We supply benches that sort small loose parts into trays, and that work is still done by hand.
We want a bench-top delta picking cell that finds the parts on its own belt, turns them and sets them down in trays.

1. Volume: 120 a year. The maker is a sheet-metal and machining shop that welds in-house. It has no moulds or press dies, and two fitters assemble.
2. Size with everything fitted: at most 750 mm deep, 850 mm along the belt and 1,100 mm high. Mass: at most 120 kg.
3. Parts arrive loose, at any angle. The belt needs 110 mm of clear width and at least 170 mm/s.
4. The trays need a flat area of at least 280 x 320 mm. Any edge of it must bear a 100 N hand.
5. Reach: a circle at least 340 mm across, partly over the belt and partly over the trays. Everywhere in it the tool must lift 20 mm clear of the belt and 40 mm clear of the tray surface.
6. Payload: 0.5 kg on stock M5 suction cups. A slim tool for parts up to 10 g is also needed.
7. Parts are placed at any angle, within 0.3 mm, at 2,000 light parts an hour.
8. Supply: 230 V single-phase by a lead with a C13 end, 1,500 W at most. Dry air at 0.5 to 0.7 MPa comes by quarter-inch quick coupling.
9. The cell works inside the line's fence or light curtain. That guard (two channels) and the line's signals come on 8-pole M12 plugs, and the network on a D-coded M12.
10. When stopped, the arms must not sink, and a person must be able to free them by hand.
11. The bench may be drilled. A 200 N pull at the top must not tip the cell.
12. Indoor use, up to 35 °C. There must be a place to hang the coiled lead and air hose.

# The design

**What the work asks of the arms**

At 2,000 parts an hour, each part has 1.8 s. Belt to tray is about 250 mm. I allow 0.4 s for each crossing and 0.3 s for each touch, 1.4 s in all, and design for 30 m/s². Tool, platform and half the forearms are estimated at 0.7 kg, so 1.2 kg moves with the payload. If one arm carried it all, its shoulder would need 1.2 x (30 + 9.8) x 0.18 = 8.6 N m, besides what the arm itself takes.

**A column that leaves three sides open**

A four-post frame is stiff, but its posts stand where the belt enters and the trays are changed. A C-shaped column keeps the front and both belt ends free. The belt crosses just ahead of its waist, and the robot hangs from the cantilever, 365 mm from the back.

The walls are 5 mm steel, 157 mm deep at the waist. Robot and cabinet, about 40 kg, put some 90 N m there. Two walls have a section modulus of 2 x 5 x 157² / 6 = 41,000 mm³, so the stress is 2 MPa. Stiffness matters, not strength. The column is open in front and so is softest in twist, which has to be measured. The 5 mm also gives M4 and M5 threads enough turns, so covers and valves need no nuts.

Plates are laser-cut, tapped and welded, which needs no casting pattern. The cabinet goes on top: beside the column it would take bench width and lengthen the motor cables.

**Reach under a low ceiling**

Upper arms of 180 mm and forearms of 423 mm cover a circle 380 mm across. Within it, with the needle 50 mm over the table and 27 mm over the belt, the arm-forearm triangle puts the highest arm at 53.7°; I allow 54°. A raised elbow then stands 180 x sin 54° = 146 mm above its shoulder, higher than the mounting plate. Hanging the robot lower would cost lift, so the near elbow passes through a window in the plate, the front one through notches in plate and nose, and the rear one rises behind the plate.

Each arm sits on the end of its own drive, 45 mm beside the robot's centre. The forearm pairs stay parallel, so the platform stays level.

**Shoulders without play**

A planetary gear with 5 arcminutes of play would move the elbow 180 x 0.00145 = 0.26 mm, nearly the whole placing tolerance. I take a size 17 strain wave gear, 50 to 1, rated at 16 N m and 34 N m peak. A 400 W servo turns it; 580°/s at the arm means 580 x 50 / 6 = 4,830 rpm. The motor could give more torque than the gear bears, so its drive limits the current.

Six M5 screws hold the gear cup by friction: 6 x 9 kN x 0.1 x 9.5 mm = 51 N m, above the 34 N m peak. A crossed roller bearing takes the arm's side loads. The arm is milled 6061, 16 mm wide and pocketed. At peak torque its thinned root sees about 20 MPa. Four screws release the motor without disturbing the bearing.

**Joints that give way before they break**

Twelve hardened 12 mm balls run dry in acetal cups, held by springs that draw 26 N each. Rod ends would be captive, but they have play and would bend something in a crash. These cups should let go at an estimated 75 to 140 N along a forearm. Work asks about 24 N each if one upright pair carries everything. Carbon tubes bonded into turned sockets keep the forearms light.

**Turning and holding the part**

A telescopic shaft from the base would keep the fourth motor off the platform, but its joints add play. A 28 mm hollow-shaft stepper of about 150 g sits on the platform and turns the tool directly. A 0.5 kg part 40 mm across has ½ x 0.5 x 0.02² = 0.0001 kg m², so 0.07 N m gives 700 rad/s². Two ball bearings in the platform carry the tool.

The tool sits on a plunger that gives 4 mm on a light spring, so touching down doesn't crush a part. Its M5 port takes stock cups. The slim needle has a 1.5 mm bore: 1.77 mm² x 0.08 N/mm² = 0.14 N, or 14 g.

**Belt and table**

The belt is 132 mm wide on 40 mm rollers, over a stainless bed. Two strips cover 2 mm of its rear edge and leave 130 mm clear. The gearmotor lies under the belt and drives through a toothed belt, which saves length. At 560°/s the belt runs 195 mm/s. Side plates are laser-cut aluminium, bored only where a bearing sits.

The table is 15 mm aluminium plate on two welded supports and two jack screws. A 100 N hand on an outer corner lifts the three table screws with about 120 N together.

**Supply, stopping and cables**

A safety relay answers the stop button, the line's guard and the braking resistor's thermostat. It removes drive torque and drops the shoulder brakes. A button on the back frees them while held. Fed through relay and controller, they would stay shut without mains, so a battery of nine 3 V lithium cells feeds them through the button's own contacts. At the three brakes' 1 A each cell still gives about 2.5 V: 9 x 2.5 - 0.5 for a diode = 22 V, only 2% above the 21.6 V that a 24 V brake needs. That lasts about an hour in all, and the battery is changed every year. Draining cells lose that 2%, so the battery needs a tenth, for 24.5 V, and coil clamps above its 30 V. Twelve cables enter the cabinet by six split glands, whose holes pass the plugs. The stepper lead and vacuum hose share a hanging conduit. A camera looks down on the belt upstream.

The fan is rated at 38 m³/h. If the cabinet sheds 150 W, the air warms by 150 / (0.33 x 38) = 12 K at full flow.

**Order of building**

The column is welded and coated, then takes its air parts. The conveyor is built inside its endless belt and goes in from the front, followed by the table. The robot is built on its disc, lifted until the disc's two dowels enter the mounting plate, and screwed from below. The cabinet comes last, with most of its electrics lowered in on one plate.

**Check against the brief**

1. Shop: met. No piece made for it needs a mould or a press die. Volume: not shown until the two fitters' hours for a cell are timed.
2. Size: met, at 655 x 747 x 999 mm over sockets, screws and covers. Mass: estimated at 100 kg, to be weighed.
3. Belt: met, 130 mm clear and 195 mm/s. Finding the parts is to be tested.
4. Trays: met, 325 x 356 mm. The corner load above is slight for M6 screws and puts 220 x 120 / (5 x 96² / 6) = 3 MPa at a support's root.
5. Reach: met, 380 mm across, with 27 and 50 mm of lift. The table's outer 83 mm and its corners lie beyond it and only hold tray ends.
6. Payload: 0.5 kg is met only with gentle moves, and the grip sideways is to be tested. A 20 mm cup holds 11 N with margin, which limits a full load to 11 / 0.5 - 9.8 = 12 m/s² upward. Downward, the plunger's spring gives way above about (4.9 + 3.4 - 3) / 0.5 = 11 m/s². The needle's 14 g is a resting figure; 10 g leaves only 4 m/s², so heavier needle parts must move slowly.
7. Any angle: met, ±180°. Accuracy and rate: to be tested.
8. Supply connections: met, by a C14 inlet and a quarter-inch plug. Motors and 24 V supply add up to 3 x 400 + 40 + 150 = 1,390 W before losses. Losses of 8% already bring that to 1,500 W, and small servos lose more at full power, so the controller must cap the drives' joint power at 800 W, which isn't in the model yet and may slow full loads. With servos and drives reckoned at 70%, 92 W for the belt and 170 W for the 24 V supply, the cell then takes 800 / 0.7 + 92 + 170 = 1,405 W. The draw is to be tested, and the cap lowered if it passes 1,500 W.
9. Line plugs: met, by two 8-pole sockets and a D-coded one. There are no finger-safe gaps at the elbow openings, so the cell must never run outside the guard.
10. Stopped arms: holding is met. The load asks 1.2 x 9.8 x 0.18 / 50 = 0.04 N m of a brake, and one for a 1.27 N m servo holds at least that servo's torque. Freeing them by the button on the back stays open until the battery has its tenth cell.
11. Tipping: missed when loose, at an estimated 110 N, so the cell must be bolted to the bench before anyone works at it. Each cell must come with four M8 x 80 bolts, which go up through a bench of up to 60 mm, their washers and nuts, and a drawing of the holes, 212 mm apart in depth and 410 mm along the belt; the model has none of these yet. Bolted down, the other 90 N at 1 m lifts the two rear feet with 90 x 1.0 / 0.27 = 330 N, which their M8 bolts, good for several kN, hold. The feet's 4 mm ears bend with 165 x 40 / (15 x 4² / 6) = 165 MPa, under mild steel's 235 MPa. Whether the feet's studs stay in their bases under that pull is to be tested.
12. Cabinet temperature: not shown. Full flow gives 35 + 12 = 47 °C; the flow that hood and slots leave, and the units' limits, have to be worked out, then tested at 35 °C. Hanging places: met, with two hooks.

design.py (build123d, millimetres) builds the pieces and their assembly, and ends with product, the parts list, where each made piece names the folder of its shop programs. Its other words: bodies: what moves as one, the first standing still; joins: how the copies of a body hold; joints: a tree, each at 0 in the pose drawn; stops: copies that meet at the end of a range; loops: pins that close a linkage; couples: gears, screws, belts and cables; springs: their two ends; cables: drawn only; order: each copy with the way it comes from, and how far; show: about six seconds of the product at work; yearly: how many are made in a year; spec: the ratings, loads, sizes and flows of such a product; drives: what moves each axis; tools: tool points with their payload; unit: two parts of one bought reducer or screw. Part 1 of 4:

FILE: design.py
"""Delta picking cell: welded C-column, cabinet, three-arm robot with a rotary nozzle, belt and tray table."""

import math

from build123d import *

# x runs from the column's back to the table, y along the belt.

# ---- Column
HALF_W = 225
SIDE_T = 5
INNER = HALF_W - SIDE_T
SILL_Z = 39
DECK_Z = 93
TOP_Z = 729
TOE_X = 350
THROAT_X = 164
WAIST_X = 157
TIP_X = 532
MOUNT_Z = 672
MOUNT_T = 12
MOUNT_X = (235, 533)
SIDE_OUTLINE = [(0, SILL_Z), (TOE_X, SILL_Z), (TOE_X, DECK_Z), (THROAT_X, DECK_Z, 3), (THROAT_X, 190), (WAIST_X, 324), (WAIST_X, 460), (187, 633, 50),
                (360, 674, 10), (360, MOUNT_Z + MOUNT_T), (TIP_X, MOUNT_Z + MOUNT_T), (TIP_X, TOP_Z), (0, TOP_Z)]
BACK_T = 5
DECK_WINDOW = (85, 90, 390)  # middle, length and width
NOSE_X, NOSE_BEVEL, NOSE_LAP, NOSE_T = 546, 12, 20, 2
TIE_X, TIE_W, TIE_T = (40, 255), 40, 8  # the cabinet is screwed to these two ties, which the raised elbows clear
CABINET_SCREW_Y = 199  # a driver reaches down beside the gear plate
FOOT_BAR = (40, 20)
FOOT_X, FOOT_Y = (45, 337), 205
FOOT_D, FOOT_H, FOOT_STUD = 40, 14, 25
FOOT_EAR, FOOT_BOLT = (40, 24, 4), 8  # reach, width, thickness: each foot's ear lies on the bench and is bolted to it
BEAM, BEAM_WALL, CAP_SINK, BEAM_VENT_Y = 35, 3, 2, 178
BEAM_X = TOE_X + BEAM / 2
LUG_T, LUG_Y, LUG_L, LUG_HOLE = 12, 240, 50, 9  # the cell is lashed to its pallet by these lugs
HOOK_X, HOOK_Z = (28, 123), 391
HOOK_W, HOOK_T, HOOK_BASE, HOOK_RISE, HOOK_HOLE = 16, 3, (-8, 13), 32, 6
SPARE_HOLES = [(252, 709), (288, 709)]
GLAND_AT, GLAND_D = (280, 63), 25  # a plug of 16 x 13 passes the hole of a split M25 gland
COVER_T = 1.5
VALVE_COVER = (30, 180, 353, 540, 25)  # from and to in x, from and to in z, and the depth
VALVE_POSTS = [(42, 370), (98, 370), (42, 523), (98, 523)]
DUCT_X, P_CLIP_Z = 129, (260, 400)  # the belt motor's cable rises here
P_CLIP_D, P_CLIP_W, P_CLIP_T, P_CLIP_LINER, P_CLIP_BEND, P_CLIP_HOLE = 7, 12, 0.8, 1.5, 1.5, 5.3
P_CLIP_HX, P_CLIP_END, P_CLIP_RUN, P_CLIP_ARC, P_CLIP_WIDE = 12, 18, 4.36, 278, 14.4
P_CLIP_GRIP = 2 * P_CLIP_T + 0.2
DUCT_COVER, DUCT_SKIRT = (30, 147, 194, 352, 20), (30, 147, 162, 193, 20)
DUCT_POSTS, SKIRT_POSTS = [(x, z) for x in (42, 138) for z in (214, 330)], [(42, 175), (138, 175)]

# ---- Table
TABLE_X, TABLE_W, TABLE_Z, TABLE_T = (323, 648), 356, 159, 15
UNDER_Z = TABLE_Z - TABLE_T
SUPPORT_Y, SUPPORT_TIP, SUPPORT_HEEL = 70, 505, (396, 48)
BEARER, BEARER_X = (25, 12, 180), 355
TABLE_SCREW_Y, TABLE_SINK = (-SUPPORT_Y + 15, 0, SUPPORT_Y - 15), (11, 7)
TRAY_HOLES = [(335, 92), (345, -75), (386, 0), (523, 0), (636, 0), (636, 168), (502, 168), (352, 168), (470, -165)]
JACK_Y = 170
STRIP_X, STRIP_T, STRIP_SCREW_X = (440, 634), 2, (474, 628)

# ---- Conveyor
BELT_X, BELT_W, BELT_T = 243, 132, 1
ROLLER_Y, IDLER_Y, ROLLER_Z = -344, 341, 161
ROLLER_D, ROLLER_L, CROWN, CROWN_L = 40, 134, 0.4, 25
BED_W, BED_H, BED_T, BED_Y = 136, 32, 3, (-320, 315)
RAIL_T, RAIL_H = 10, 44
RAIL_END, DRIVE_PLATE_END = 183, -140
SOLE_Y, SOLE_W, SOLE_HALF = (-180, 200), 30, 92
LEG_DROP = ROLLER_Z - DECK_Z - SIDE_T
BED_SCREW_Y, IDLER_SCREW_Y, RAIL_SCREW_Y = (-255, -170), (205, 290), (-10, 150)
TAKE_UP, IDLER_NOSE = (-8, 6), 27
ROLLER_BEARING, INNER_RING = (12, 24, 6), 15.8  # 6901
ROLLER_SEAT, JOURNAL_FIT = ROLLER_BEARING[1] + 0.02, ROLLER_BEARING[0] - 0.02  # rings that turn are bonded, the others slide
END_PLAY = 0.4  # at each bearing of the drive roller, for the bent bed's width
JOURNAL_END, PULLEY_END = 75, -124
PULLEY_HUB_X, KEY_X, KEY = 147, 135, (4, 20)  # key DIN 6885
KEYWAY_DEPTH = 2.5
PULLEY_TEETH, PULLEY_PITCH, PULLEY_C = 24, 5, 90  # HTD 5M
GEARMOTOR_X, GEARMOTOR_FRAME, GEARMOTOR_OFFSET, GEARMOTOR_PCD = 155, 90, 18, 104
GEARHEAD_L, MOTOR_BODY_L, FAN_COWL_L = 65, 101, 38
MOTOR_PLATE_T = 6
SPACER_HOLES = (30, 55)  # from the roller's axis
DRIVE_COVER = (85, 157, -375, -275, 10, 188)
COVER_SCREW_Y, COVER_SCREW_Z = -295, 30  # one on top; one in the wall toward the column
COVER_HOLES, COVER_TOP_HOLE, MOTOR_PLATE_HOLE = [(122, 180), (142, 178)], (118, -284), (-365, 132)
GUIDE, GUIDE_Y, GUIDE_SCREWS = (150, 14, 2), (-277, 260), (-24, 56)  # strips over the belt's rear edge
RAIL_TOP_HOLES, RAIL_SIDE_HOLES = (-245, -140), [(-293, 146), (-258, 146)]  # spare threads for guides and sensors

# ---- Robot
ROBOT_X, SHOULDER_Z, SHOULDER_R = 365, 563, 78
ROBOT_Y = 30  # this centres the sweep of the three elbows between the side plates
LEG_ANGLES = (270, 30, 150)
ARM_L, FOREARM_L, BALL_SPAN, PLATFORM_R = 180, 423, 62, 41
POSE = (376, ROBOT_Y + 20, 246)  # middle of the platform's balls
ARM_UP, ARM_DOWN = 54, 70  # this lifts the needle 27 over the belt and 50 over the table
ELBOW_ROOM, PLATE_RIM = (125, 136), 8  # the raised elbows pass through the mounting plate: from this radius, so wide
NOSE_NOTCH = (150, 86, 36)  # for the front elbow: middle, width and height
DISC_D, DISC_T = 248, 25
SPIGOT_D, SPIGOT_H = 130, 4
DISC_PCD, DISC_ANGLES, DISC_SINK = 216, (37, 49), (14, 11)  # a key reaches these screws from below, between arm and motor
DISC_DOWEL = (6, 16)  # two of them clock the robot to the belt and the table
DOWEL_SLOT = (8, DISC_DOWEL[0] + 0.05)  # the second stands in a slot that points at the first
BUSH_AT, BUSH_D, BUSH_BORE = (45, -12), 22, 16  # the servos' plugs pass the hole before its slit bush goes in
CAMERA_AT, CAMERA = (292, -178), (84, 54, 27)
CAMERA_PITCH, CAMERA_SINK, CAMERA_SOCKET = 66, (8, 4.5), 10  # screwed from below; its M12 socket points to the column
CONDUIT_AT, CONDUIT_D, GUARD_D, GUARD_START = (314, 195), 14, 17, 80
CONDUIT_BOW = [((-64, 270, 164), (0, 0, -1)), ((-62, 215, 52), (0.05, -0.8, -0.6))]  # from the platform, place and heading: slack for the whole reach

# ---- Shoulder drive; lengths along the axis count from the servo's face
MOTOR_V = -27  # the servo's face, beside the robot's centre
SERVO_FRAME, SERVO_L, SERVO_FLANGE, SERVO_PILOT, SERVO_PCD = 60, 155, 7, 50, 70  # standard 60 mm servo flange
SERVO_PLUGS = ((9, -112), (-9, -140))  # power and encoder
GEAR_D, ADAPTER_T, SEAT_W, SEAT_T = 64, 13.5, 34, 28
SPLINE_W, SPLINE_D, SPLINE_T, SPLINE_PCD = 17, 60, 6.5, 54  # strain wave set, size 17
CUP_D, CUP_L, CUP_BOSS, CUP_BOSS_T, CUP_BORE = 42.9, 21.4, 27.2, 3.6, 10
CUP_PCD, CUP_SCREW = 19, 5  # the size 17 cup's standard face: six M5, class 12.9 at 9 N m, hold 51 N m even when greasy
WAVE_HUB, WAVE_L, WAVE_BORE, WAVE_SET = 18.8, 11.1, 8, 8.8
OLDHAM, OLDHAM_DOG, OLDHAM_FLOAT = (-6.6, -3.6), (4, 1.3), 0.2  # the coupling lets the wave generator centre itself in the spline: ends, dogs, radial play
WAVE_SLEEVE, WAVE_LIP = 12, (14, 0.8)
GEAR_RATIO, SHAFT_FLAT, END_WASHER = 50, 0.5, (3.2, 9, 0.8)
CUP_W = SPLINE_W + CUP_L
CUP_ROOM, NOSE_D, LIP_W, LIP_D = 45, 52, 40, 35.5
SHIM, SHIM_SEAT = (35, 45, 0.5), (45.6, 0.3)  # shims are picked on measuring, so that the seated housing presses the bearing's split ring by 0.02 to 0.07
HOUSING_PCD, HOUSING_SINK = 58, (6, 4)  # eight M3 of its own keep the housing on the seat when the servo is off
BEARING_W, OUTPUT_D, BEARING_D, BEARING_T = 46, 25, 41, 8
SEAL_D, SEAL_T = 37, 5
CLIP_GROOVE = (23.9, 1.3)  # DIN 471
COLLAR_D, CLAMP_T, CLAMP_BORE, HOUSING_DOWEL_R = 29, 2, 8, 29
CLAMP_W = CUP_W - CUP_BOSS_T - CLAMP_T
ARM_W, ARM_T, ARM_PILOT, ARM_PCD = 72, 16, 3, 18
OUTPUT_END = ARM_W - ARM_T / 2 + ARM_PILOT
ARM_V = MOTOR_V + ARM_W
NECK, SEAT_SCREW_U, SEAT_DOWEL = (4, 40), (13, 31), (22, 9)
SEAT_V = MOTOR_V + SEAT_W + SEAT_T / 2
SEAT_H = MOUNT_Z - DISC_T - SHOULDER_Z
HUB_R, ARM_TIP, HEAD_ROOM = 20, 10, (27, 5)
ARM_POCKET, ARM_FLOOR = (42, 156, 11), -7  # from, to, width
MASTER_R, MASTER_D, MASTER_UP = 35, 4, 45  # a gauge pin through arm and seat holds the arm at this angle while its encoder is zeroed
CROSS_D, CROSS_L, CROSS_FLAT, TONGUE_T, TONGUE_PITCH = 22, 35, 7, 6, 8.5
TONGUE_DOWEL_Z, TONGUE_DOWEL_IN = 5, 3  # two dowels fix the arm's length and square the balls' axis

# ---- Ball joints and forearms
BALL_D, BALL_PLAY, BALL_NECK, STUD_COLLAR, STUD_FLATS, STUD_THREAD = 12, 0.06, 6, (10, 3), 8, 8
BALL_TOP, NECK_ROUND = 5.3, 1.5
STUD_SEAT = (BALL_SPAN - CROSS_L) / 2
SOCKET_D, SOCKET_NECK, SLEEVE_D, SLEEVE = 24, 15, 18, (38, 75)
SOCKET_FACE, SOCKET_FLAT, SOCKET_BLEND, SOCKET_MOUTH = 3.5, 22, 3, 1.5
LINER_D, LINER_BACK, LINER_FACE, LINER_PILOT = 15, -8, 1, (6, -6.2)  # its back is closed, so a pin can push it out
LINER_FLARE = 25  # the cup opens as a cone from 2.5 behind the ball's centre: the ball cams out at 75 to 140 N along the forearm
LINER_TIGHT, LINER_RING = 0.1, 2  # only a ring behind the cup is tight, so the cup keeps its size; the ball keeps the liner seated
TUBE_D, TUBE_BORE, TUBE_START, BOND = 15, 13, 48, 0.2
ANCHOR_AT, ANCHOR_D, ANCHOR_HEAD, ANCHOR_OUT = 32, 4, 7, 13
SPRING_D, SPRING_WIRE, SPRING_FREE = 7, 0.9, 38
SPRING_L = BALL_SPAN - ANCHOR_HEAD  # drawn between the anchors' heads; its hooks reach on round their grooves, where it pulls 26 N

# ---- Platform and nozzle; heights count from the balls
PLATFORM_T, PLATFORM_ROUND, PLATFORM_BORE, PLATFORM_WINDOW = 16, 6, 17, (27, 12, 22)
SPINDLE_BEARING, SPINDLE_RINGS, SPINDLE_BEARING_Z = (10, 19, 5), (12.9, 16.6), (-7, -2)  # two 6800 in one seat carry the tool; the motor only turns it
SPINDLE_GROOVE = (9.6, 1.1)  # DIN 471
SPINDLE_SPACER = (PLATFORM_BORE, 18.9, 2.9)  # between the upper bearing and the motor's pilot
STEPPER_FRAME, STEPPER_L, STEPPER_PILOT, STEPPER_PITCH, STEPPER_SHAFT = 28, 43, 22, 23, 5  # NEMA 11 face
STEPPER_SINK, STEPPER_FLAT, PILOT_DEPTH = (5, 7), 0.3, 2.5
STEPPER_BOSS, PORT_L = (8, 7), 5.5  # the shaft's rear end, and the depth of an M5 port
CLIP_Y, CLIP_H, CLIP_FOOT, CLIP_PEG, EAR_W = 38, 11.5, 2.5, 8, 10  # the clip aims the conduit midway between two sockets, and a peg clocks it
EAR_STEP_Y, EAR_STEP = 27, 4  # the clip stands on a step, so that the springs and their anchors swing over it
HOLDER_D, HOLDER_Z, SHAFT_END, HOLDER_SET = 13, (-19, 5.5), -16.5, -11.5
HOLDER_GROOVE = (6.5, -15.6, 1.3)  # the shaft's O-ring, beyond the set screw: root, start, width
HOLDER_THREAD, AIR_D = (8, 7), 2.5
NOZZLE_COLLAR, COLLAR_ROOM = (16, 19), 9.5  # heights from here on count from the collar's lower face
NOZZLE_Z = HOLDER_Z[0] - NOZZLE_COLLAR[1]
GUIDE_STEPS = [(18, 2), (14, 8)]  # diameter, and where it ends
GUIDE_THREAD = (12, 1, 6)  # size, pitch, length
PLUNGER_D, PLUNGER_Z = 7, (-15.5, 5)
STROKE, SLIDE_PLAY, PIN, PIN_Z, PIN_IN = 4, 0.03, (2, 4), -3.2, 1  # the plunger gives way on touching a part; a pin in its slot keys and stops it
BUFFER_D, BUFFER_WIRE, BUFFER_COILS, BUFFER_FREE = 4.5, 0.5, 13, 18.5  # 3.4 to 6.5 N, against the vacuum's pull of 3 N
BUFFER_BORE, BUFFER_Z = 4.8, (2, 16)
NEEDLE, NEEDLE_SEAT, NOZZLE_L, NEEDLE_BORE = (5, 2.5), 1, 38, 1.5
NEEDLE_THREAD, NEEDLE_PASSAGE = 4.5, (2, 12)  # M5, as on a stock suction cup
SWIVEL_Z, SWIVEL_ANGLE, SWIVEL_REACH, SWIVEL_D = 12, 15, 22, 9
SWIVEL_PORT = (13, 14)  # the elbow's mouth faces the conduit
HOSE_BOW = [((-3, 20, 27), (-0.35, 0, 0.95)), ((-2, 28, 52), (0.5, 0.1, 0.9))]  # place and heading: the vacuum hose rises behind the motor, between two springs

# ---- Cabinet
CABINET_X, CABINET_H, CABINET_T, BEVEL = 571, 266, 1.5, 32
SHELL_X = CABINET_X - BEVEL - 1
LID_Z = TOP_Z + CABINET_H - CABINET_T
FLANGE_W = 20
LID_SCREWS = [(43 + 122 * k, y) for y in (-214, 214) for k in range(5)]
HOOD_AT, HOOD, HOOD_WALL = (418, 860), (77, 95, 12), 2.5
FAN, FAN_T, FAN_PITCH, FAN_BORE = 60, 25, 50, 57
RESISTOR_AT, RESISTOR_PITCH = (150, 939), 69
RESISTOR_SPACER = (3.2, 6, 15)  # keeps its heat off the painted wall
PANEL, PANEL_Z = (360, 218, 10), 864
PANEL_SCREWS = [(y, z) for y in (-110, 30, 170) for z in (-99, 99)]
BUTTON_Y, BUTTON_Z = -150, (81, 27, -27, -81)
STOP_D, BUTTON_D, BUTTON_H = 40, 29, 13
BUTTON_HOLE, BUTTON_SINK = 22.3, (32, 5)  # standard 22 mm button hole
SCREEN_Y, SCREEN, SCREEN_RIM, SCREEN_RIM_T = 32, (232, 146), 11, 1.5
SCREEN_SCREWS = [(SCREEN_Y + a * (SCREEN[0] / 2 + 6), b * 55) for a in (-1, 1) for b in (-1, 1)]
INLET_AT, INLET_CUT, INLET_PITCH, INLET_T = (-165, 830), (27.5, 47.5), 40, 3  # IEC C14 cut-out
EARTH_STUDS, LID_EARTH, COLUMN_EARTH = [(-110, 800), (-80, 800)], (300, -60), (30, 552)  # on bare metal
VENT_Z, VENT_SLOT, VENT_COUNT = 930, (60, 5, 12), 17  # length, width, pitch
BACK_PORTS = {"Release button": (30, 850), "Guard socket": (80, 850), "Line socket": (125, 850), "Network socket": (170, 850)}
PORT_THREAD, PORT_TAIL = 16, 15  # standard M12 panel sockets and a 16 mm button
GLAND_PLATE, WELL_D = (144, 4), 132  # closes the floor's hole, and carries the six glands that all cables enter by
ENTRY_PITCH, ENTRY_HOLE = 8.5, 7  # each gland's insert is sized for its two cables

# ---- Gear plate, all
GEAR_X, GEAR_W, GEAR_T, POST_H = (22, 498), 386, 2, 10
GEAR_Z = TOP_Z + POST_H + GEAR_T
GEAR_POSTS = [(x, y) for x in (32, 315, 488) for y in (-185, 185)]
GEAR_WINDOW = 134
DIN_AT, DIN_L, DIN_PITCH = (75, -20), 320, 306
DIN_Y = {"Breaker": -145, "Contactor": -98, "Safety relay": -39, "Terminal block": 60}
SUPPLY_AT, SUPPLY, SUPPLY_HOLES = (215, -50), (159, 97, 30), (117, 77)
SERVO_DRIVE, SERVO_DRIVE_AT = (136, 42, 130), [(215, y) for y in (50, 105, 160)]
CONTROLLER, CONTROLLER_AT = (130, 90, 50), (405, 143)
FILTER, FILTER_AT = (70, 50, 30), (180, -155)
BELT_DRIVE, BELT_DRIVE_AT = (76, 56, 65), (295, -145)
STEP_DRIVE, STEP_DRIVE_AT = (80, 50, 28), (466, 0)
BATTERY, BATTERY_AT = (94, 40, 42), (375, -65)  # opens the shoulder brakes without mains
EAR, EAR_T, PLUG_H = 12, 2, 8
BOARD, BOARD_AT, BOARD_POST, BOARD_HOLE = (120, 70, 1.6), (425, -125), 10, 3.2
BOARD_HOLES = [(x, y) for x in (-55, 0, 55) for y in (-30, 30)]

# ---- Air
REGULATOR_AT, REGULATOR_D, REGULATOR_TOP, REGULATOR_NECK = (63, -255, 197), 42, 29, 30
BRACKET_W, BRACKET_T, BRACKET_H, BRACKET_SCREWS = 46, 2, 26, [(55, 245), (80, 245)]
PORT_REACH, CAP_REACH, OUTLET_REACH, GAUGE_STEM = 29, 25, 27, 14
G_EIGHTH, G_QUARTER, PORT_DEPTH = (9.73, 0.907), (13.16, 1.337), 7  # pipe threads G1/8 and G1/4: diameter, pitch
BOWL_TOP, BOWL_THREAD = -19, 35
AIR_HOLE, FITTING_L = 26, 19  # a socket spanner reaches the outlet's fitting through the side plate
EJECTOR_AT, EJECTOR, EJECTOR_PITCH = (70, 445), (56, 90, 20), 44

PITCH = {2.5: 0.45, 3: 0.5, 4: 0.7, 5: 0.8, 6: 1, 8: 1.25, 10: 1.5, 12: 1.75}
CLEAR = {2.5: 2.9, 3: 3.4, 4: 4.5, 5: 5.5, 6: 6.6, 8: 9}
TAP_DRILL = {2.5: 2.05, 3: 2.5, 4: 3.3, 5: 4.2, 6: 5, 8: 6.8, 10: 8.5}
CLINCH_HOLE = {3: 4.2, 4: 5.4, 5: 6.4}
POST_HOLE = {3: 4.2, 4: 7.1}
LEAD_IN = 0.5
POINT = 0.3  # height of a drill's point, in diameters
UP = (Align.CENTER, Align.CENTER, Align.MIN)
DOWN = (Align.CENTER, Align.CENTER, Align.MAX)
X, Y, Z = Vector(1, 0, 0), Vector(0, 1, 0), Vector(0, 0, 1)


# ---- Features that many pieces share
def place(origin, z=Z, x=None):
    return Location(Plane(origin, x_dir=x, z_dir=z))


def circle_of(d, count, start=0):
    angles = [math.radians(start + 360 * k / count) for k in range(count)]
    return [(d / 2 * math.cos(a), d / 2 * math.sin(a)) for a in angles]


def corners_of(length, width):
    return [(a * length / 2, b * width / 2) for a in (-1, 1) for b in (-1, 1)]


def figure(corners, plane=Plane.XY):
    """A polygon; a third number rounds that corner."""
    with BuildSketch(plane) as sketch:
        Polygon(*[c[:2] for c in corners], align=None)
        for x, y, radius in [c for c in corners if len(c) == 3]:
            fillet(sketch.vertices().sort_by_distance((x, y, 0))[0], radius)
    return sketch.sketch


def folded(line, t, plane):
    """The section of a bent sheet whose outside follows the line, turning left; the inside radius is t."""
    points = [Vector(p) for p in line]
    lefts = [Z.cross(b - a).normalized() for a, b in zip(points, points[1:])]
    shifts = [(a + b) * (t / (1 + a.dot(b))) for a, b in zip(lefts[:1] + lefts, lefts + lefts[-1:])]
    inside = [(p.X + s.X, p.Y + s.Y) for p, s in zip(points, shifts)]
    return figure([line[0], *[(*p, 2 * t) for p in line[1:-1]], line[-1], inside[-1], *[(*p, t) for p in inside[-2:0:-1]], inside[0]], plane)


def lathe_section(points):
    """A half section for revolving, from (diameter, z) points."""
    return figure([(p[0] / 2, *p[1:]) for p in points], Plane.XZ)


def through(d, points):
    with Locations(*points):
        Hole(d / 2)


def bore(d, depth):
    Cylinder(d / 2, depth, align=DOWN, mode=Mode.SUBTRACT)


def lead_in(d, size=LEAD_IN):
    Cone(d / 2, d / 2 + size, size, align=DOWN, mode=Mode.SUBTRACT)


def drilled(d, depth):
    bore(d, depth)
    with Locations((0, 0, -depth)):
        Cone(0, d / 2, POINT * d, align=DOWN, mode=Mode.SUBTRACT)


def tapped(size, depth):
    bore(size, depth)
    drilled(TAP_DRILL[size], depth + 2 * PITCH[size])


def reamed(d, depth):
    bore(d, depth)
    drilled(d - 0.2, depth + 1)


# ---- Column
def make_near_side():
    with BuildPart() as side:
        extrude(figure(SIDE_OUTLINE), SIDE_T)
        through(5, [(x, HOOK_Z) for x in HOOK_X] + SPARE_HOLES)
        through(4, BRACKET_SCREWS)
        through(AIR_HOLE, [REGULATOR_AT[::2]])
        through(GLAND_D, [GLAND_AT])
    return side.part


EJECTOR_SCREWS = [(EJECTOR_AT[0] + s * EJECTOR_PITCH / 2, EJECTOR_AT[1]) for s in (-1, 1)]
P_CLIP_SCREWS = [(DUCT_X - P_CLIP_HX, z) for z in P_CLIP_Z]


def make_far_side():
    with BuildPart() as side:
        extrude(figure(SIDE_OUTLINE), SIDE_T)
        through(4, VALVE_POSTS + DUCT_POSTS + SKIRT_POSTS + EJECTOR_SCREWS + [COLUMN_EARTH])
        through(5, P_CLIP_SCREWS)
    return side.part


def make_back_plate():
    with BuildPart() as plate:
        Box(2 * INNER, TOP_Z - SILL_Z, BACK_T, align=(Align.CENTER, Align.MIN, Align.MIN))
    return plate.part


SOLE_SCREWS = [(BELT_X + s * SOLE_HALF, y) for y in SOLE_Y for s in (-1, 1)]


def make_deck():
    middle, length, width = DECK_WINDOW
    with BuildPart() as deck:
        with BuildSketch():
            Polygon((BACK_T, -INNER), (TOE_X, -INNER), (TOE_X, INNER), (BACK_T, INNER), align=None)
            with Locations((middle, 0)):
                RectangleRounded(length, width, 15, mode=Mode.SUBTRACT)
        extrude(amount=SIDE_T)
        through(5, SOLE_SCREWS)
    return deck.part


DISC_SCREWS = [p for a in DISC_ANGLES for p in circle_of(DISC_PCD, 3, LEG_ANGLES[0] + a)]
DISC_DOWELS = circle_of(DISC_PCD, 2, 90)
CAMERA_SCREWS = [(CAMERA_AT[0] + s * CAMERA_PITCH / 2, CAMERA_AT[1]) for s in (-1, 1)]


def dowel_slot():
    with BuildSketch() as slot:
        with Locations(Vector(ROBOT_X, ROBOT_Y) + DISC_DOWELS[1]):
            SlotOverall(*DOWEL_SLOT, rotation=90)
    return slot.sketch


def make_mounting_plate():
    start, width = ELBOW_ROOM
    length, front = INNER - PLATE_RIM + ROBOT_Y - start, LEG_ANGLES[1]
    inner, outer = [Vector(start, ARM_V + s * width / 2).rotate(Axis.Z, front) + Vector(ROBOT_X, ROBOT_Y) for s in (-1, 1)]
    notch = [(MOUNT_X[1], inner.Y + (MOUNT_X[1] - inner.X) * math.tan(math.radians(front)), 3), (inner.X, inner.Y, 8), (outer.X, outer.Y, 8), (outer.X, INNER)]
    with BuildPart() as plate:
        extrude(figure([(MOUNT_X[0], -INNER), (MOUNT_X[1], -INNER), *notch, (MOUNT_X[0], INNER)]), MOUNT_T)
        with BuildSketch():
            with Locations((ROBOT_X + ARM_V, ROBOT_Y - start - length / 2)):
                RectangleRounded(width, length, 8)
        extrude(amount=MOUNT_T, mode=Mode.SUBTRACT)
        with Locations((ROBOT_X, ROBOT_Y)):
            Hole(SPIGOT_D / 2)
            through(8, DISC_SCREWS)
            through(DISC_DOWEL[0], DISC_DOWELS[:1])
        extrude(dowel_slot(), MOUNT_T, mode=Mode.SUBTRACT)
        through(4, CAMERA_SCREWS)
        through(20, [CONDUIT_AT])
    return plate.part


def make_top_tie():
    with BuildPart() as tie:
        Box(TIE_W, 2 * INNER, TIE_T, align=UP)
        through(6, [(0, -CABINET_SCREW_Y), (0, CABINET_SCREW_Y)])
    return tie.part


def make_nose():
    back, side = -NOSE_BEVEL - NOSE_LAP, INNER - NOSE_BEVEL
    with BuildPart() as nose:
        extrude(folded([(back, -INNER), (-NOSE_BEVEL, -INNER), (0, -side), (0, side), (-NOSE_BEVEL, INNER), (back, INNER)], NOSE_T, Plane.XY), TOP_Z - MOUNT_Z - MOUNT_T)
        with BuildSketch(Plane.YZ):
            with Locations((NOSE_NOTCH[0], 0)):
                RectangleRounded(NOSE_NOTCH[1], 2 * NOSE_NOTCH[2], 8)
        extrude(amount=-NOSE_T, mode=Mode.SUBTRACT)
    return nose.part


def make_foot_bar():
    with BuildPart() as bar:
        Box(FOOT_BAR[0], 2 * HALF_W, FOOT_BAR[1], align=DOWN)
        through(10, [(0, -FOOT_Y), (0, FOOT_Y)])
    return bar.part


def make_front_beam():
    with BuildPart() as beam:
        with BuildSketch(Plane.XZ):
            RectangleRounded(BEAM, BEAM, BEAM_WALL + 1)
            RectangleRounded(BEAM - 2 * BEAM_WALL, BEAM - 2 * BEAM_WALL, 1, mode=Mode.SUBTRACT)
        extrude(amount=HALF_W, both=True)
        with Locations((0, -JACK_Y, BEAM / 2), (0, JACK_Y, BEAM / 2)):
            bore(6, BEAM / 2)
        with Locations(*[place((BEAM / 2, s * BEAM_VENT_Y, 0), X) for s in (-1, 1)]):  # vents for welding and stoving
            bore(5, BEAM / 2)
    return beam.part


def make_beam_cap():
    with BuildPart() as cap:
        with BuildSketch():
            RectangleRounded(BEAM - 2 * BEAM_WALL - 0.2, BEAM - 2 * BEAM_WALL - 0.2, 2)
        extrude(amount=BEAM_WALL)
    return cap.part


def make_anchor_lug():
    r = BEAM / 2 - BEAM_WALL
    with BuildPart() as lug:
        with BuildSketch():
            Circle(r)
            Rectangle(2 * r, LUG_L, align=(Align.CENTER, Align.MIN))
        extrude(amount=LUG_T)
        Hole(LUG_HOLE / 2)
    return lug.part


def make_table_support():
    heel_x, heel_z = SUPPORT_HEEL
    a, b, low, front, back = BEARER_X - BEARER[0] / 2, BEARER_X + BEARER[0] / 2, UNDER_Z - BEARER[1], TOE_X + BEAM, TABLE_X[0] + 2
    with BuildPart() as support:
        extrude(figure([(back, DECK_Z), (front, DECK_Z), (front, heel_z), (heel_x, heel_z), (SUPPORT_TIP, UNDER_Z - 2), (SUPPORT_TIP, UNDER_Z),
                        (b + 0.2, UNDER_Z), (b + 0.2, low), (a - 0.2, low), (a - 0.2, UNDER_Z), (back, UNDER_Z)]), SIDE_T)
    return support.part


def make_bearer():
    with BuildPart() as bar:
        Box(BEARER[0], BEARER[2], BEARER[1], align=DOWN)
        through(6, [(0, y) for y in TABLE_SCREW_Y])
    return bar.part


def make_table():
    with BuildPart() as table:
        with Locations((TABLE_X[0], 0)):
            Box(TABLE_X[1] - TABLE_X[0], TABLE_W, TABLE_T, align=(Align.MIN, Align.CENTER, Align.MAX))
        through(5, TRAY_HOLES)
        with Locations(*[(BEARER_X, y) for y in TABLE_SCREW_Y]):
            Hole(CLEAR[6] / 2)
            bore(*TABLE_SINK)
        with Locations(*[place((x, -TABLE_W / 2, -TABLE_T / 2), -Y) for x in STRIP_SCREW_X]):
            tapped(4, 10)
    return table.part


def make_edge_strip():
    with BuildPart() as strip:
        with Locations((STRIP_X[0], 0)):
            Box(STRIP_X[1] - STRIP_X[0], TABLE_T, STRIP_T, align=(Align.MIN, Align.CENTER, Align.MIN))
        through(CLEAR[4], [(x, 0) for x in STRIP_SCREW_X])
    return strip.part


def make_hook():
    low, knee = HOOK_BASE
    tip = Vector(0, knee + HOOK_RISE, HOOK_RISE)
    with BuildPart() as hook:
        extrude(folded([(low, 0), (knee, 0), (tip.Y, tip.Z)], HOOK_T, Plane.YZ), HOOK_W / 2, both=True)
        with Locations(place((0, 0, HOOK_T)), place(tip - (Y + Z).normalized() * 11, Y - Z)):
            bore(HOOK_HOLE, HOOK_T)
    return hook.part


def make_column_cover(size, posts):
    """A channel on standoffs, open above and below for the cables; its face lies on z = 0."""
    x0, x1, z0, z1, depth = size
    with BuildPart() as cover:
        extrude(folded([(x1, -depth - COVER_T), (x1, 0), (x0, 0), (x0, -depth - COVER_T)], COVER_T, Plane.XZ.offset(-z1)), z1 - z0, dir=-Y)
        through(CLEAR[4], posts)
    return cover.part


def make_valve_cover():
    return make_column_cover(VALVE_COVER, VALVE_POSTS)


def make_duct_cover():
    return make_column_cover(DUCT_COVER, DUCT_POSTS)


def make_duct_skirt():
    return make_column_cover(DUCT_SKIRT, SKIRT_POSTS)


def make_regulator_bracket():
    wall, r = -HALF_W - REGULATOR_AT[1], BRACKET_W / 2
    with BuildPart() as bracket:
        extrude(folded([(0, 0), (wall, 0), (wall, BRACKET_H)], BRACKET_T, Plane.YZ), r, both=True)
        Cylinder(r, BRACKET_T, align=UP)
        Hole(REGULATOR_NECK / 2 + 0.25)
        with Locations(*[place((x - REGULATOR_AT[0], wall, z - REGULATOR_AT[2] - REGULATOR_TOP), Y) for x, z in BRACKET_SCREWS]):
            bore(CLEAR[4], BRACKET_T)
    return bracket.part


# ---- Conveyor; the plates' x runs along the belt from their roller's axis
def leg_corners(at):
    return [(at - SOLE_W / 2, -RAIL_H / 2, 4), (at - SOLE_W / 2, -LEG_DROP), (at + SOLE_W / 2, -LEG_DROP), (at + SOLE_W / 2, -RAIL_H / 2, 4)]


def leg_thread(at):
    with Locations(place((at, -LEG_DROP, RAIL_T / 2), -Y)):
        tapped(5, 13)


def top_threads(places):
    with Locations(*[place((x, RAIL_H / 2, RAIL_T / 2), Y) for x in places]):
        tapped(3, 7.5)


def make_bearing_plate(end, inside):
    """A plate with the drive roller's bearing in the face at z = inside."""
    _, d, width = ROLLER_BEARING
    r, leg, length = RAIL_H / 2, SOLE_Y[0] - ROLLER_Y, end - ROLLER_Y
    with BuildPart() as plate:
        extrude(figure([(0, -r), *leg_corners(leg), (length, -r), (length, r), (0, r)]), RAIL_T)
        Cylinder(r, RAIL_T, align=UP)
        Hole(d / 2 - 2)
        with Locations(place((0, 0, inside), Z if inside else -Z)):
            bore(ROLLER_SEAT, width + END_PLAY)
            lead_in(ROLLER_SEAT, 0.3)
        leg_thread(leg)
    return plate.part


def make_front_rail():
    with BuildPart() as rail:
        add(make_bearing_plate(RAIL_END, 0))
        with Locations(*[(y - ROLLER_Y, 0, RAIL_T) for y in BED_SCREW_Y + RAIL_SCREW_Y]):
            CounterSinkHole(CLEAR[5] / 2, SINK_D[5] / 2, counter_sink_angle=90)
        through(3, [(y - ROLLER_Y, z - ROLLER_Z) for y, z in RAIL_SIDE_HOLES])
        top_threads([y - ROLLER_Y for y in RAIL_TOP_HOLES])
    return rail.part


def make_drive_plate():
    with BuildPart() as plate:
        add(make_bearing_plate(DRIVE_PLATE_END, RAIL_T))
        through(CLEAR[5], [(y - ROLLER_Y, 0) for y in BED_SCREW_Y])
        through(6, [(x, 0) for x in SPACER_HOLES])
        top_threads([GUIDE_Y[0] + y - ROLLER_Y for y in GUIDE_SCREWS])
    return plate.part


def make_idler_plate():
    r, leg, start = RAIL_H / 2, SOLE_Y[1] - IDLER_Y, RAIL_END + 2 - IDLER_Y
    with BuildPart() as plate:
        extrude(figure([(start, -LEG_DROP), *leg_corners(leg)[2:], (IDLER_NOSE, -r, 14), (IDLER_NOSE, r, 14), (start, r)]), RAIL_T)
        with BuildSketch():
            with Locations((sum(TAKE_UP) / 2, 0)):
                SlotCenterToCenter(TAKE_UP[1] - TAKE_UP[0], ROLLER_BEARING[0] + 0.4)
        extrude(amount=RAIL_T, mode=Mode.SUBTRACT)
        through(CLEAR[5], [(y - IDLER_Y, 0) for y in IDLER_SCREW_Y])
        with Locations(place((IDLER_NOSE, 0, RAIL_T / 2), X)):
            bore(CLEAR[4], IDLER_NOSE - TAKE_UP[1])
        leg_thread(leg)
        top_threads([GUIDE_Y[1] + y - IDLER_Y for y in GUIDE_SCREWS])
    return plate.part


def make_belt_guide():
    length, width, t = GUIDE
    with BuildPart() as guide:
        Box(width, length, t, align=(Align.MIN, Align.CENTER, Align.MIN))
        with Locations(*[(RAIL_T / 2, y, t) for y in GUIDE_SCREWS]):
            CounterSinkHole(CLEAR[3] / 2, SINK_D[3] / 2, counter_sink_angle=90)
    return guide.part


RAIL_X = [BELT_X + s * (BED_W + RAIL_T) / 2 for s in (-1, 1)]
BED_HOLES = {-1: BED_SCREW_Y + IDLER_SCREW_Y, 1: BED_SCREW_Y + RAIL_SCREW_Y + IDLER_SCREW_Y}


def make_slider_bed():
    half, top = BED_W / 2, ROLLER_D / 2
    with BuildPart() as bed:
        extrude(folded([(half, top - BED_H), (half, top), (-half, top), (-half, top - BED_H)], BED_T, Plane.XZ.offset(-BED_Y[1])), BED_Y[1] - BED_Y[0], dir=-Y)
        with Locations(*[place((s * half, y, 0), X * s) for s in BED_HOLES for y in BED_HOLES[s]]):
            bore(CLINCH_HOLE[5], BED_T)
    return bed.part


def make_sole():
    with BuildPart() as sole:
        with BuildSketch():
            RectangleRounded(2 * SOLE_HALF + 18, SOLE_W, 4)
        extrude(amount=SIDE_T)
        through(CLEAR[5], [(-SOLE_HALF, 0), (SOLE_HALF, 0)])
        with Locations(*[place((x - BELT_X, 0, 0), -Z) for x in RAIL_X]):
            CounterSinkHole(CLEAR[5] / 2, SINK_D[5] / 2, counter_sink_angle=90)
    return sole.part


ROLLER_FACE = [(ROLLER_D - CROWN, -ROLLER_L / 2), (ROLLER_D, CROWN_L - ROLLER_L / 2), (ROLLER_D, ROLLER_L / 2 - CROWN_L), (ROLLER_D - CROWN, ROLLER_L / 2)]
JOURNAL, SHOULDER_D = ROLLER_BEARING[0], 15
DRIVE_ROLLER = [(JOURNAL - 1, PULLEY_END), (JOURNAL_FIT, PULLEY_END + 0.5), (JOURNAL_FIT, -BED_W / 2),
                (SHOULDER_D, -BED_W / 2), (SHOULDER_D, -ROLLER_L / 2), *ROLLER_FACE, (SHOULDER_D, ROLLER_L / 2), (SHOULDER_D, BED_W / 2),
                (JOURNAL_FIT, BED_W / 2), (JOURNAL_FIT, JOURNAL_END - 0.5), (JOURNAL - 1, JOURNAL_END)]


def keyway(z):
    with BuildSketch(Plane.YZ.offset(JOURNAL / 2 - KEYWAY_DEPTH)) as slot:
        with Locations((0, z)):
            SlotOverall(KEY[1], KEY[0], rotation=90)
    return slot.sketch


def make_drive_roller():
    with BuildPart() as roller:
        revolve(lathe_section([(0, PULLEY_END), *DRIVE_ROLLER, (0, JOURNAL_END)]), Axis.Z)
        extrude(keyway(KEY_X - BELT_X), KEY[0], mode=Mode.SUBTRACT)
    return roller.part


IDLER_BORE, IDLER_SEAT = 18, ROLLER_L / 2 - ROLLER_BEARING[2]
AXLE_END = BED_W / 2 + RAIL_T
IDLER_AXLE = [(SHOULDER_D, IDLER_SEAT), (JOURNAL_FIT, IDLER_SEAT), (JOURNAL_FIT, AXLE_END - 0.5), (JOURNAL - 1, AXLE_END)]


def mirrored(points):
    return [(p[0], -p[1], *p[2:]) for p in points[::-1]]


IDLER_MOUTH = [(ROLLER_SEAT + 1, ROLLER_L / 2), (ROLLER_SEAT, ROLLER_L / 2 - 0.5), (ROLLER_SEAT, IDLER_SEAT), (IDLER_BORE, IDLER_SEAT)]


def make_idler_roller():
    with BuildPart() as roller:
        revolve(lathe_section([*ROLLER_FACE, *IDLER_MOUTH, *mirrored(IDLER_MOUTH)]), Axis.Z)
    return roller.part


def make_idler_axle():
    with BuildPart() as axle:
        revolve(lathe_section([(0, -AXLE_END), *mirrored(IDLER_AXLE), *IDLER_AXLE, (0, AXLE_END)]), Axis.Z)
        through(4, [place((0, 0, x - BELT_X), X) for x in RAIL_X])
    return axle.part


GEARMOTOR_HOLES = [(GEARMOTOR_OFFSET + x, y) for x, y in circle_of(GEARMOTOR_PCD, 4, 45)]
COVER_SCREW_X = GEARMOTOR_X - MOTOR_PLATE_T / 2


def make_motor_plate():
    _, _, y0, y1, z0, z1 = DRIVE_COVER
    left, right, low, high = y0 + COVER_T - ROLLER_Y, y1 - COVER_T - ROLLER_Y, z0 + COVER_T - ROLLER_Z, z1 - COVER_T - ROLLER_Z
    with BuildPart() as plate:
        extrude(figure([(left + 0.8, low + 0.8, 2), (right, low + 0.8, 2), (right, high, 2), (left + 0.8, high, 2)]), MOTOR_PLATE_T)
        with BuildSketch():  # the slots tension the toothed belt
            Circle(JOURNAL / 2 + 3)
            with Locations((0, -PULLEY_C)):
                SlotCenterToCenter(4, 22, rotation=90)
                with Locations(*GEARMOTOR_HOLES):
                    SlotCenterToCenter(4, CLEAR[6], rotation=90)
        extrude(amount=MOTOR_PLATE_T, mode=Mode.SUBTRACT)
        through(CLEAR[6], [(x, 0) for x in SPACER_HOLES])
        through(4, [(MOTOR_PLATE_HOLE[0] - ROLLER_Y, MOTOR_PLATE_HOLE[1] - ROLLER_Z)])
        with Locations(place((COVER_SCREW_Y - ROLLER_Y, high, MOTOR_PLATE_T / 2), Y), place((right, COVER_SCREW_Z - ROLLER_Z, MOTOR_PLATE_T / 2), X)):
            tapped(3, 6)
    return plate.part


def make_plate_spacer():
    with BuildPart() as spacer:
        with BuildSketch():
            with Locations((sum(SPACER_HOLES) / 2, 0)):
                RectangleRounded(SPACER_HOLES[1] - SPACER_HOLES[0] + 22, 36, 4)
        extrude(amount=RAIL_T)
        through(CLEAR[6], [(x, 0) for x in SPACER_HOLES])
    return spacer.part


COVER_ORIGIN = Vector(DRIVE_COVER[0], sum(DRIVE_COVER[2:4]) / 2, sum(DRIVE_COVER[4:]) / 2)


def make_drive_cover():
    x0, x1, y0, y1, z0, z1 = DRIVE_COVER
    depth, a, b, t = x1 - x0, (y1 - y0) / 2, (z1 - z0) / 2, COVER_T
    with BuildPart() as cover:
        extrude(folded([(-a, depth), (-a, 0), (a, 0), (a, depth)], t, Plane.XZ), b - 3 * t, both=True)
        extrude(folded([(-b, depth), (-b, 0), (b, 0), (b, depth)], t, Plane.YZ), a - 3 * t, both=True)
        with Locations((t / 2 - a, 0, 3 * t), (a - t / 2, 0, 3 * t)):  # the walls reach on to close the corners
            Box(t, 2 * b - t, depth - 3 * t, align=UP)
        with Locations((0, t / 2 - b, 3 * t), (0, b - t / 2, 3 * t)):
            Box(2 * (a - t - 0.5), t, depth - 3 * t, align=UP)
        with Locations(place((COVER_SCREW_Y - COVER_ORIGIN.Y, b, COVER_SCREW_X - x0), Y), place((a, COVER_SCREW_Z - COVER_ORIGIN.Z, COVER_SCREW_X - x0), X)):
            bore(CLEAR[3], t)
        with Locations(*[place((-a, z - COVER_ORIGIN.Z, x - x0), -X) for x, z in COVER_HOLES], place((COVER_TOP_HOLE[1] - COVER_ORIGIN.Y, b, COVER_TOP_HOLE[0] - x0), Y)):
            bore(CLEAR[4], t)
    return cover.part


# ---- Robot base and shoulder drives; in a drive, x points to the robot's centre, y up and z to the arm
def on_legs(points):
    """Points given as (outward, sideways) of one leg, for all three."""
    turned = [Vector(p).rotate(Axis.Z, a) for a in LEG_ANGLES for p in points]
    return [(p.X, p.Y) for p in turned]


SEAT_SCREWS = [(u, SEAT_V) for u in SEAT_SCREW_U]
SEAT_DOWELS = [(SEAT_DOWEL[0], SEAT_V + s * SEAT_DOWEL[1]) for s in (-1, 1)]
DISC_SECTION = [(DISC_D - 2, -DISC_T), (DISC_D, 1 - DISC_T), (DISC_D, -0.5), (DISC_D - 1, 0), (SPIGOT_D - 0.4, 0), (SPIGOT_D - 0.4, SPIGOT_H - 1), (SPIGOT_D - 2.4, SPIGOT_H)]


def make_base_disc():
    with BuildPart() as disc:
        revolve(lathe_section([(0, -DISC_T), *DISC_SECTION, (0, SPIGOT_H)]), Axis.Z)
        through(CLEAR[8], on_legs(SEAT_SCREWS))
        through(BUSH_D, on_legs([BUSH_AT]))
        with Locations(*DISC_DOWELS):
            reamed(DISC_DOWEL[0], DISC_DOWEL[1] / 2 + 0.5)
        through(CLEAR[8], DISC_SCREWS)
        with Locations(*[place((*p, -DISC_T), -Z) for p in DISC_SCREWS]):
            bore(*DISC_SINK)
        with Locations(*[place((*p, -DISC_T), -Z) for p in on_legs(SEAT_DOWELS)]):
            reamed(4, 8)
    return disc.part


SERVO_HOLES, SPLINE_HOLES, HOUSING_HOLES = circle_of(SERVO_PCD, 4, 45), circle_of(SPLINE_PCD, 12, 15), circle_of(HOUSING_PCD, 8, 22.5)
SEAT_R = GEAR_D / 2
SEAT_OUTLINE = [(-SEAT_R, SEAT_R, 6), (-SEAT_R, -SEAT_R, 6), (SEAT_R, -SEAT_R, 6), (SHOULDER_R - NECK[0], 26, 30), (SHOULDER_R - NECK[0], SEAT_H),
                (SHOULDER_R - NECK[1], SEAT_H), (SHOULDER_R - NECK[1], 52, 20), (18, SEAT_R, 20)]
SEAT_BORES = [(NOSE_D, BEARING_W - SEAT_W + 0.5), (BEARING_D, BEARING_W + BEARING_T - SEAT_W)]  # diameter and depth, from the gear's side

def make_motor_seat():
    with BuildPart() as seat:
        extrude(figure(SEAT_OUTLINE), SEAT_T)
        Hole(LIP_D / 2)
        through(CLEAR[3], HOUSING_HOLES)
        with Locations(place((0, 0, 0), -Z, X)):
            for d, depth in SEAT_BORES:
                bore(d, depth)
            lead_in(NOSE_D)
            with Locations((0, 0, -SEAT_BORES[0][1])):
                lead_in(BEARING_D)
            with Locations(*SERVO_HOLES):
                tapped(5, 11)
            with Locations((HOUSING_DOWEL_R, 0)):
                reamed(3, 4)
        with Locations((0, 0, SEAT_T)):
            bore(SEAL_D, SEAL_T + 0.5)
            lead_in(SEAL_D)
            with Locations(*HOUSING_HOLES):
                bore(*HOUSING_SINK)
            with PolarLocations(MASTER_R, 1, 180 - MASTER_UP):
                reamed(MASTER_D, 8)
        with Locations(*[place((SHOULDER_R - u, SEAT_H, SEAT_T / 2), Y) for u in SEAT_SCREW_U]):
            tapped(8, 18)
        with Locations(*[place((SHOULDER_R - u, SEAT_H, v - SEAT_V + SEAT_T / 2), Y) for u, v in SEAT_DOWELS]):
            reamed(4, 9)
    return seat.part


ADAPTER_STEP = SPLINE_W - SPLINE_T - 4  # room for the spline's screw heads begins here


def make_motor_adapter():
    with BuildPart() as adapter:
        with BuildSketch():
            RectangleRounded(GEAR_D, GEAR_D, 6)
        extrude(amount=ADAPTER_T)
        Hole(SERVO_PILOT / 2)
        through(CLEAR[5], SERVO_HOLES)
        with Locations((0, 0, ADAPTER_T)):
            bore(SPLINE_D, ADAPTER_T - ADAPTER_STEP)
            lead_in(SPLINE_D)
        with Locations(place((0, 0, 0), -Z)):
            lead_in(SERVO_PILOT)
    return adapter.part


SHIM_W = BEARING_W - SHIM[2]
NOSE_END = SHIM_W + SHIM_SEAT[1]
HOUSING_OUTSIDE = [(GEAR_D, ADAPTER_T), (GEAR_D, SEAT_W), (NOSE_D - 0.02, SEAT_W), (NOSE_D - 0.02, NOSE_END - 0.5), (NOSE_D - 1, NOSE_END)]
HOUSING_INSIDE = [(SPLINE_D + 0.8, ADAPTER_T), (SPLINE_D, ADAPTER_T + 0.4), (SPLINE_D, SPLINE_W), (CUP_ROOM, SPLINE_W), (CUP_ROOM, LIP_W), (LIP_D, LIP_W)]
HOUSING_MOUTH = [(SHIM_SEAT[0], NOSE_END), (SHIM_SEAT[0], SHIM_W), (LIP_D, SHIM_W)]


def make_gear_housing():
    with BuildPart() as housing:
        revolve(lathe_section(HOUSING_OUTSIDE + HOUSING_MOUTH + HOUSING_INSIDE[::-1]), Axis.Z)
        with Locations(*[place((*p, SPLINE_W), -Z) for p in SPLINE_HOLES]):
            tapped(3, 6.5)
        with Locations(*[(*p, SEAT_W) for p in HOUSING_HOLES]):
            tapped(3, 7)
        with Locations((HOUSING_DOWEL_R, 0, SEAT_W)):
            reamed(3, 5)
    return housing.part


GROOVE_W = BEARING_W + BEARING_T
OUTPUT_PILOT = [(CUP_BORE - 1, CUP_W - 3), (CUP_BORE - 0.02, CUP_W - 2.5), (CUP_BORE - 0.02, CUP_W), (COLLAR_D - 2, CUP_W), (COLLAR_D, CUP_W + 1)]
OUTPUT_FIT = OUTPUT_D - 0.02
OUTPUT_SEAT = [(COLLAR_D, BEARING_W), (OUTPUT_FIT, BEARING_W), (OUTPUT_FIT, OUTPUT_END - 1), (OUTPUT_D - 0.8, OUTPUT_END)]
ARM_DOWEL, *ARM_SCREWS = circle_of(ARM_PCD, 7, 90)  # a dowel and six screws, evenly spaced


def make_output_shaft():
    root, width = CLIP_GROOVE
    with BuildPart() as shaft:
        revolve(lathe_section([(0, OUTPUT_PILOT[0][1]), *OUTPUT_PILOT, *OUTPUT_SEAT[:2], (OUTPUT_FIT, GROOVE_W), (root, GROOVE_W), (root, GROOVE_W + width),
                               (OUTPUT_FIT, GROOVE_W + width), *OUTPUT_SEAT[2:], (0, OUTPUT_END)]), Axis.Z)
        with Locations(*[place((*p, CUP_W), -Z) for p in circle_of(CUP_PCD, 6)]):
            tapped(CUP_SCREW, BEARING_W - CUP_W)
        with Locations(*[(*p, OUTPUT_END) for p in ARM_SCREWS]):
            tapped(4, 9.5)
        with Locations((*ARM_DOWEL, OUTPUT_END)):
            reamed(3, 4)
    return shaft.part


def make_clamp_ring():
    with BuildPart() as ring:
        Cylinder(COLLAR_D / 2, CLAMP_T, align=UP)
        Hole(CLAMP_BORE / 2)
        through(CLEAR[CUP_SCREW], circle_of(CUP_PCD, 6))
    return ring.part


# ---- Arms, forearms, platform
ARM_SHOULDER = ARM_L - CROSS_D / 2 - 0.5
TONGUE_END, TONGUE_Y = ARM_L + 9, -CROSS_FLAT - TONGUE_T
TONGUE_SCREWS = [ARM_L + s * TONGUE_PITCH / 2 for s in (-1, 1)]
TONGUE_DOWELS = [s * TONGUE_DOWEL_Z for s in (-1, 1)]


def make_upper_arm():
    with BuildPart() as arm:
        extrude(figure([(-HUB_R, HUB_R + 1, HUB_R - 1), (-HUB_R, -HUB_R - 1, HUB_R - 1), (ARM_SHOULDER, TONGUE_Y), (TONGUE_END, TONGUE_Y, 1), (TONGUE_END, -CROSS_FLAT),
                        (ARM_SHOULDER, -CROSS_FLAT, 3.2), (ARM_SHOULDER, ARM_TIP, 2)]), ARM_T / 2, both=True)
        through(CLEAR[4], ARM_SCREWS)
        through(MASTER_D, [(MASTER_R, 0)])
        with Locations((*ARM_DOWEL, ARM_T / 2 - ARM_PILOT)):
            reamed(3, 5)
        with Locations((0, 0, ARM_T / 2)):
            bore(OUTPUT_D, ARM_PILOT)
            lead_in(OUTPUT_D)
        with Locations(place((0, 0, -ARM_T / 2), -Z)):
            bore(*HEAD_ROOM)
        with BuildSketch(Plane.XZ.offset(-ARM_FLOOR)):
            with Locations((sum(ARM_POCKET[:2]) / 2, 0)):
                SlotOverall(ARM_POCKET[1] - ARM_POCKET[0], ARM_POCKET[2])
        extrude(amount=-2 * HUB_R, mode=Mode.SUBTRACT)
        with Locations(*[place((x, -CROSS_FLAT, 0), Y) for x in TONGUE_SCREWS]):
            bore(CLEAR[4], TONGUE_T)
        with Locations(*[place((ARM_L, -CROSS_FLAT, z), Y) for z in TONGUE_DOWELS]):
            bore(3, TONGUE_T)
    return arm.part


SLOT_W = ARM_T + 0.1
CROSS_END = [(CROSS_D, CROSS_L / 2 - 1.5), (CROSS_D - 3, CROSS_L / 2)]


def make_cross_piece():
    with BuildPart() as cross:
        revolve(lathe_section([(0, -CROSS_L / 2), *mirrored(CROSS_END), *CROSS_END, (0, CROSS_L / 2)]), Axis.Z)
        with Locations((0, -CROSS_FLAT, 0)):  # the arm's tongue lies in this slot
            Box(CROSS_D, CROSS_D, SLOT_W, align=(Align.CENTER, Align.MAX, Align.CENTER), mode=Mode.SUBTRACT)
        with Locations(*[place((0, 0, s * CROSS_L / 2), Z * s) for s in (-1, 1)]):
            tapped(5, STUD_THREAD + 1.5)
        with Locations(*[place((x - ARM_L, -CROSS_FLAT, 0), -Y) for x in TONGUE_SCREWS]):
            tapped(4, 9.5)
        with Locations(*[place((0, -CROSS_FLAT, z), -Y) for z in TONGUE_DOWELS]):
            reamed(3, TONGUE_DOWEL_IN + 0.5)
    return cross.part


STUD_END = -STUD_SEAT - STUD_THREAD
STUD_SHANK = [(3.8, STUD_END), (5, STUD_END + 0.6), (5, -STUD_SEAT - 1.6), (3.8, -STUD_SEAT - 1.6), (3.8, -STUD_SEAT), (STUD_COLLAR[0], -STUD_SEAT), (STUD_COLLAR[0], STUD_COLLAR[1] - STUD_SEAT)]


def make_ball_stud():
    with BuildPart() as stud:
        revolve(lathe_section([(0, STUD_END), *STUD_SHANK, (BALL_NECK, STUD_COLLAR[1] - STUD_SEAT), (BALL_NECK, 0), (0, 0)]), Axis.Z)
        Sphere((BALL_D - BALL_PLAY) / 2)
        fillet([e for e in stud.edges().filter_by(GeomType.CIRCLE) if abs(e.radius - BALL_NECK / 2) < 0.01], NECK_ROUND)
        split(bisect_by=Plane.XY.offset(BALL_TOP), keep=Keep.BOTTOM)
        with Locations(*[(s * (STUD_FLATS / 2 + 2), 0, -STUD_SEAT) for s in (-1, 1)]):
            Box(4, STUD_COLLAR[0], STUD_COLLAR[1], align=UP, mode=Mode.SUBTRACT)
    return stud.part


SLEEVE_SECTION = [(SOCKET_NECK, SLEEVE[0] - 2), (SLEEVE_D, SLEEVE[0] + 2), (SLEEVE_D, SLEEVE[1] - 0.4), (SLEEVE_D - 0.8, SLEEVE[1])]


def make_socket():
    """The ball's centre is the origin, the sleeve runs along z and the cup opens to +x."""
    with BuildPart() as socket:
        Sphere(SOCKET_D / 2)
        revolve(lathe_section([(0, 0), (SOCKET_NECK, 0), *SLEEVE_SECTION, (0, SLEEVE[1])]), Axis.Z)
        fillet([e for e in socket.edges().filter_by(GeomType.CIRCLE) if abs(e.radius - SOCKET_NECK / 2) < 0.01 and e.arc_center.Z < SOCKET_D / 2], SOCKET_BLEND)
        with Locations((SOCKET_FACE, 0, SOCKET_FLAT)):
            Box(SOCKET_D, 2 * SOCKET_D, 2 * SOCKET_D, align=(Align.MIN, Align.CENTER, Align.MAX), mode=Mode.SUBTRACT)
        with Locations(place((SOCKET_FACE, 0, 0), X)):
            bore(LINER_D, SOCKET_FACE - LINER_BACK)
            lead_in(LINER_D, SOCKET_MOUTH)
            bore(3, SOCKET_D)  # a pin pushes a worn liner out here
        with Locations((0, 0, SLEEVE[1])):
            bore(TUBE_D, SLEEVE[1] - TUBE_START)
        through(ANCHOR_D, [place((0, 0, ANCHOR_AT), Y)])
    return socket.part


LINER_OUTSIDE = [(LINER_D - 0.6, LINER_BACK), (LINER_D + LINER_TIGHT, LINER_BACK + 0.6), (LINER_D + LINER_TIGHT, LINER_BACK + LINER_RING),
                 (LINER_D, LINER_BACK + LINER_RING + 0.3), (LINER_D, LINER_FACE)]
FLARE = math.radians(LINER_FLARE)
LINER_MOUTH = [(BALL_D / math.cos(FLARE) + 2 * LINER_FACE * math.tan(FLARE), LINER_FACE), (BALL_D * math.cos(FLARE), -BALL_D / 2 * math.sin(FLARE))]


def make_liner():
    pilot, floor = LINER_PILOT
    with BuildPart() as liner:
        revolve(lathe_section([(0, LINER_BACK), *LINER_OUTSIDE, *LINER_MOUTH, (pilot, LINER_MOUTH[1][1]), (pilot, floor), (0, floor)]), Axis.Z)
        Sphere(BALL_D / 2, mode=Mode.SUBTRACT)
    return liner.part


ANCHOR_SEAT = SOCKET_NECK / 2
ANCHOR_SHANK = [(ANCHOR_D - 0.8, -3), (ANCHOR_D - 0.04, -2.4), (ANCHOR_D - 0.04, ANCHOR_SEAT), (ANCHOR_HEAD, ANCHOR_SEAT)]
ANCHOR_GROOVE = (3.5, 1.6)  # root and width, for the spring's hook
ANCHOR_END = ANCHOR_OUT + 3


def make_spring_anchor():
    root, a, b = ANCHOR_GROOVE[0], ANCHOR_OUT - ANCHOR_GROOVE[1] / 2, ANCHOR_OUT + ANCHOR_GROOVE[1] / 2
    with BuildPart() as anchor:
        revolve(lathe_section([(0, ANCHOR_SHANK[0][1]), *ANCHOR_SHANK, (ANCHOR_HEAD, a), (root, a), (root, b), (ANCHOR_HEAD, b), (ANCHOR_HEAD, ANCHOR_END), (0, ANCHOR_END)]), Axis.Z)
    return anchor.part


def make_spring():
    with BuildPart() as spring:
        Cylinder(SPRING_D / 2, SPRING_L, align=UP)
        Hole(SPRING_D / 2 - SPRING_WIRE)
    return spring.part


def make_forearm_tube():
    with BuildPart() as tube:
        Cylinder((TUBE_D - BOND) / 2, FOREARM_L - 2 * TUBE_START, align=UP)
        Hole(TUBE_BORE / 2)
    return tube.part


PLATFORM_TIP = PLATFORM_R + PLATFORM_T / 2
STEPPER_SCREWS = corners_of(STEPPER_PITCH, STEPPER_PITCH)
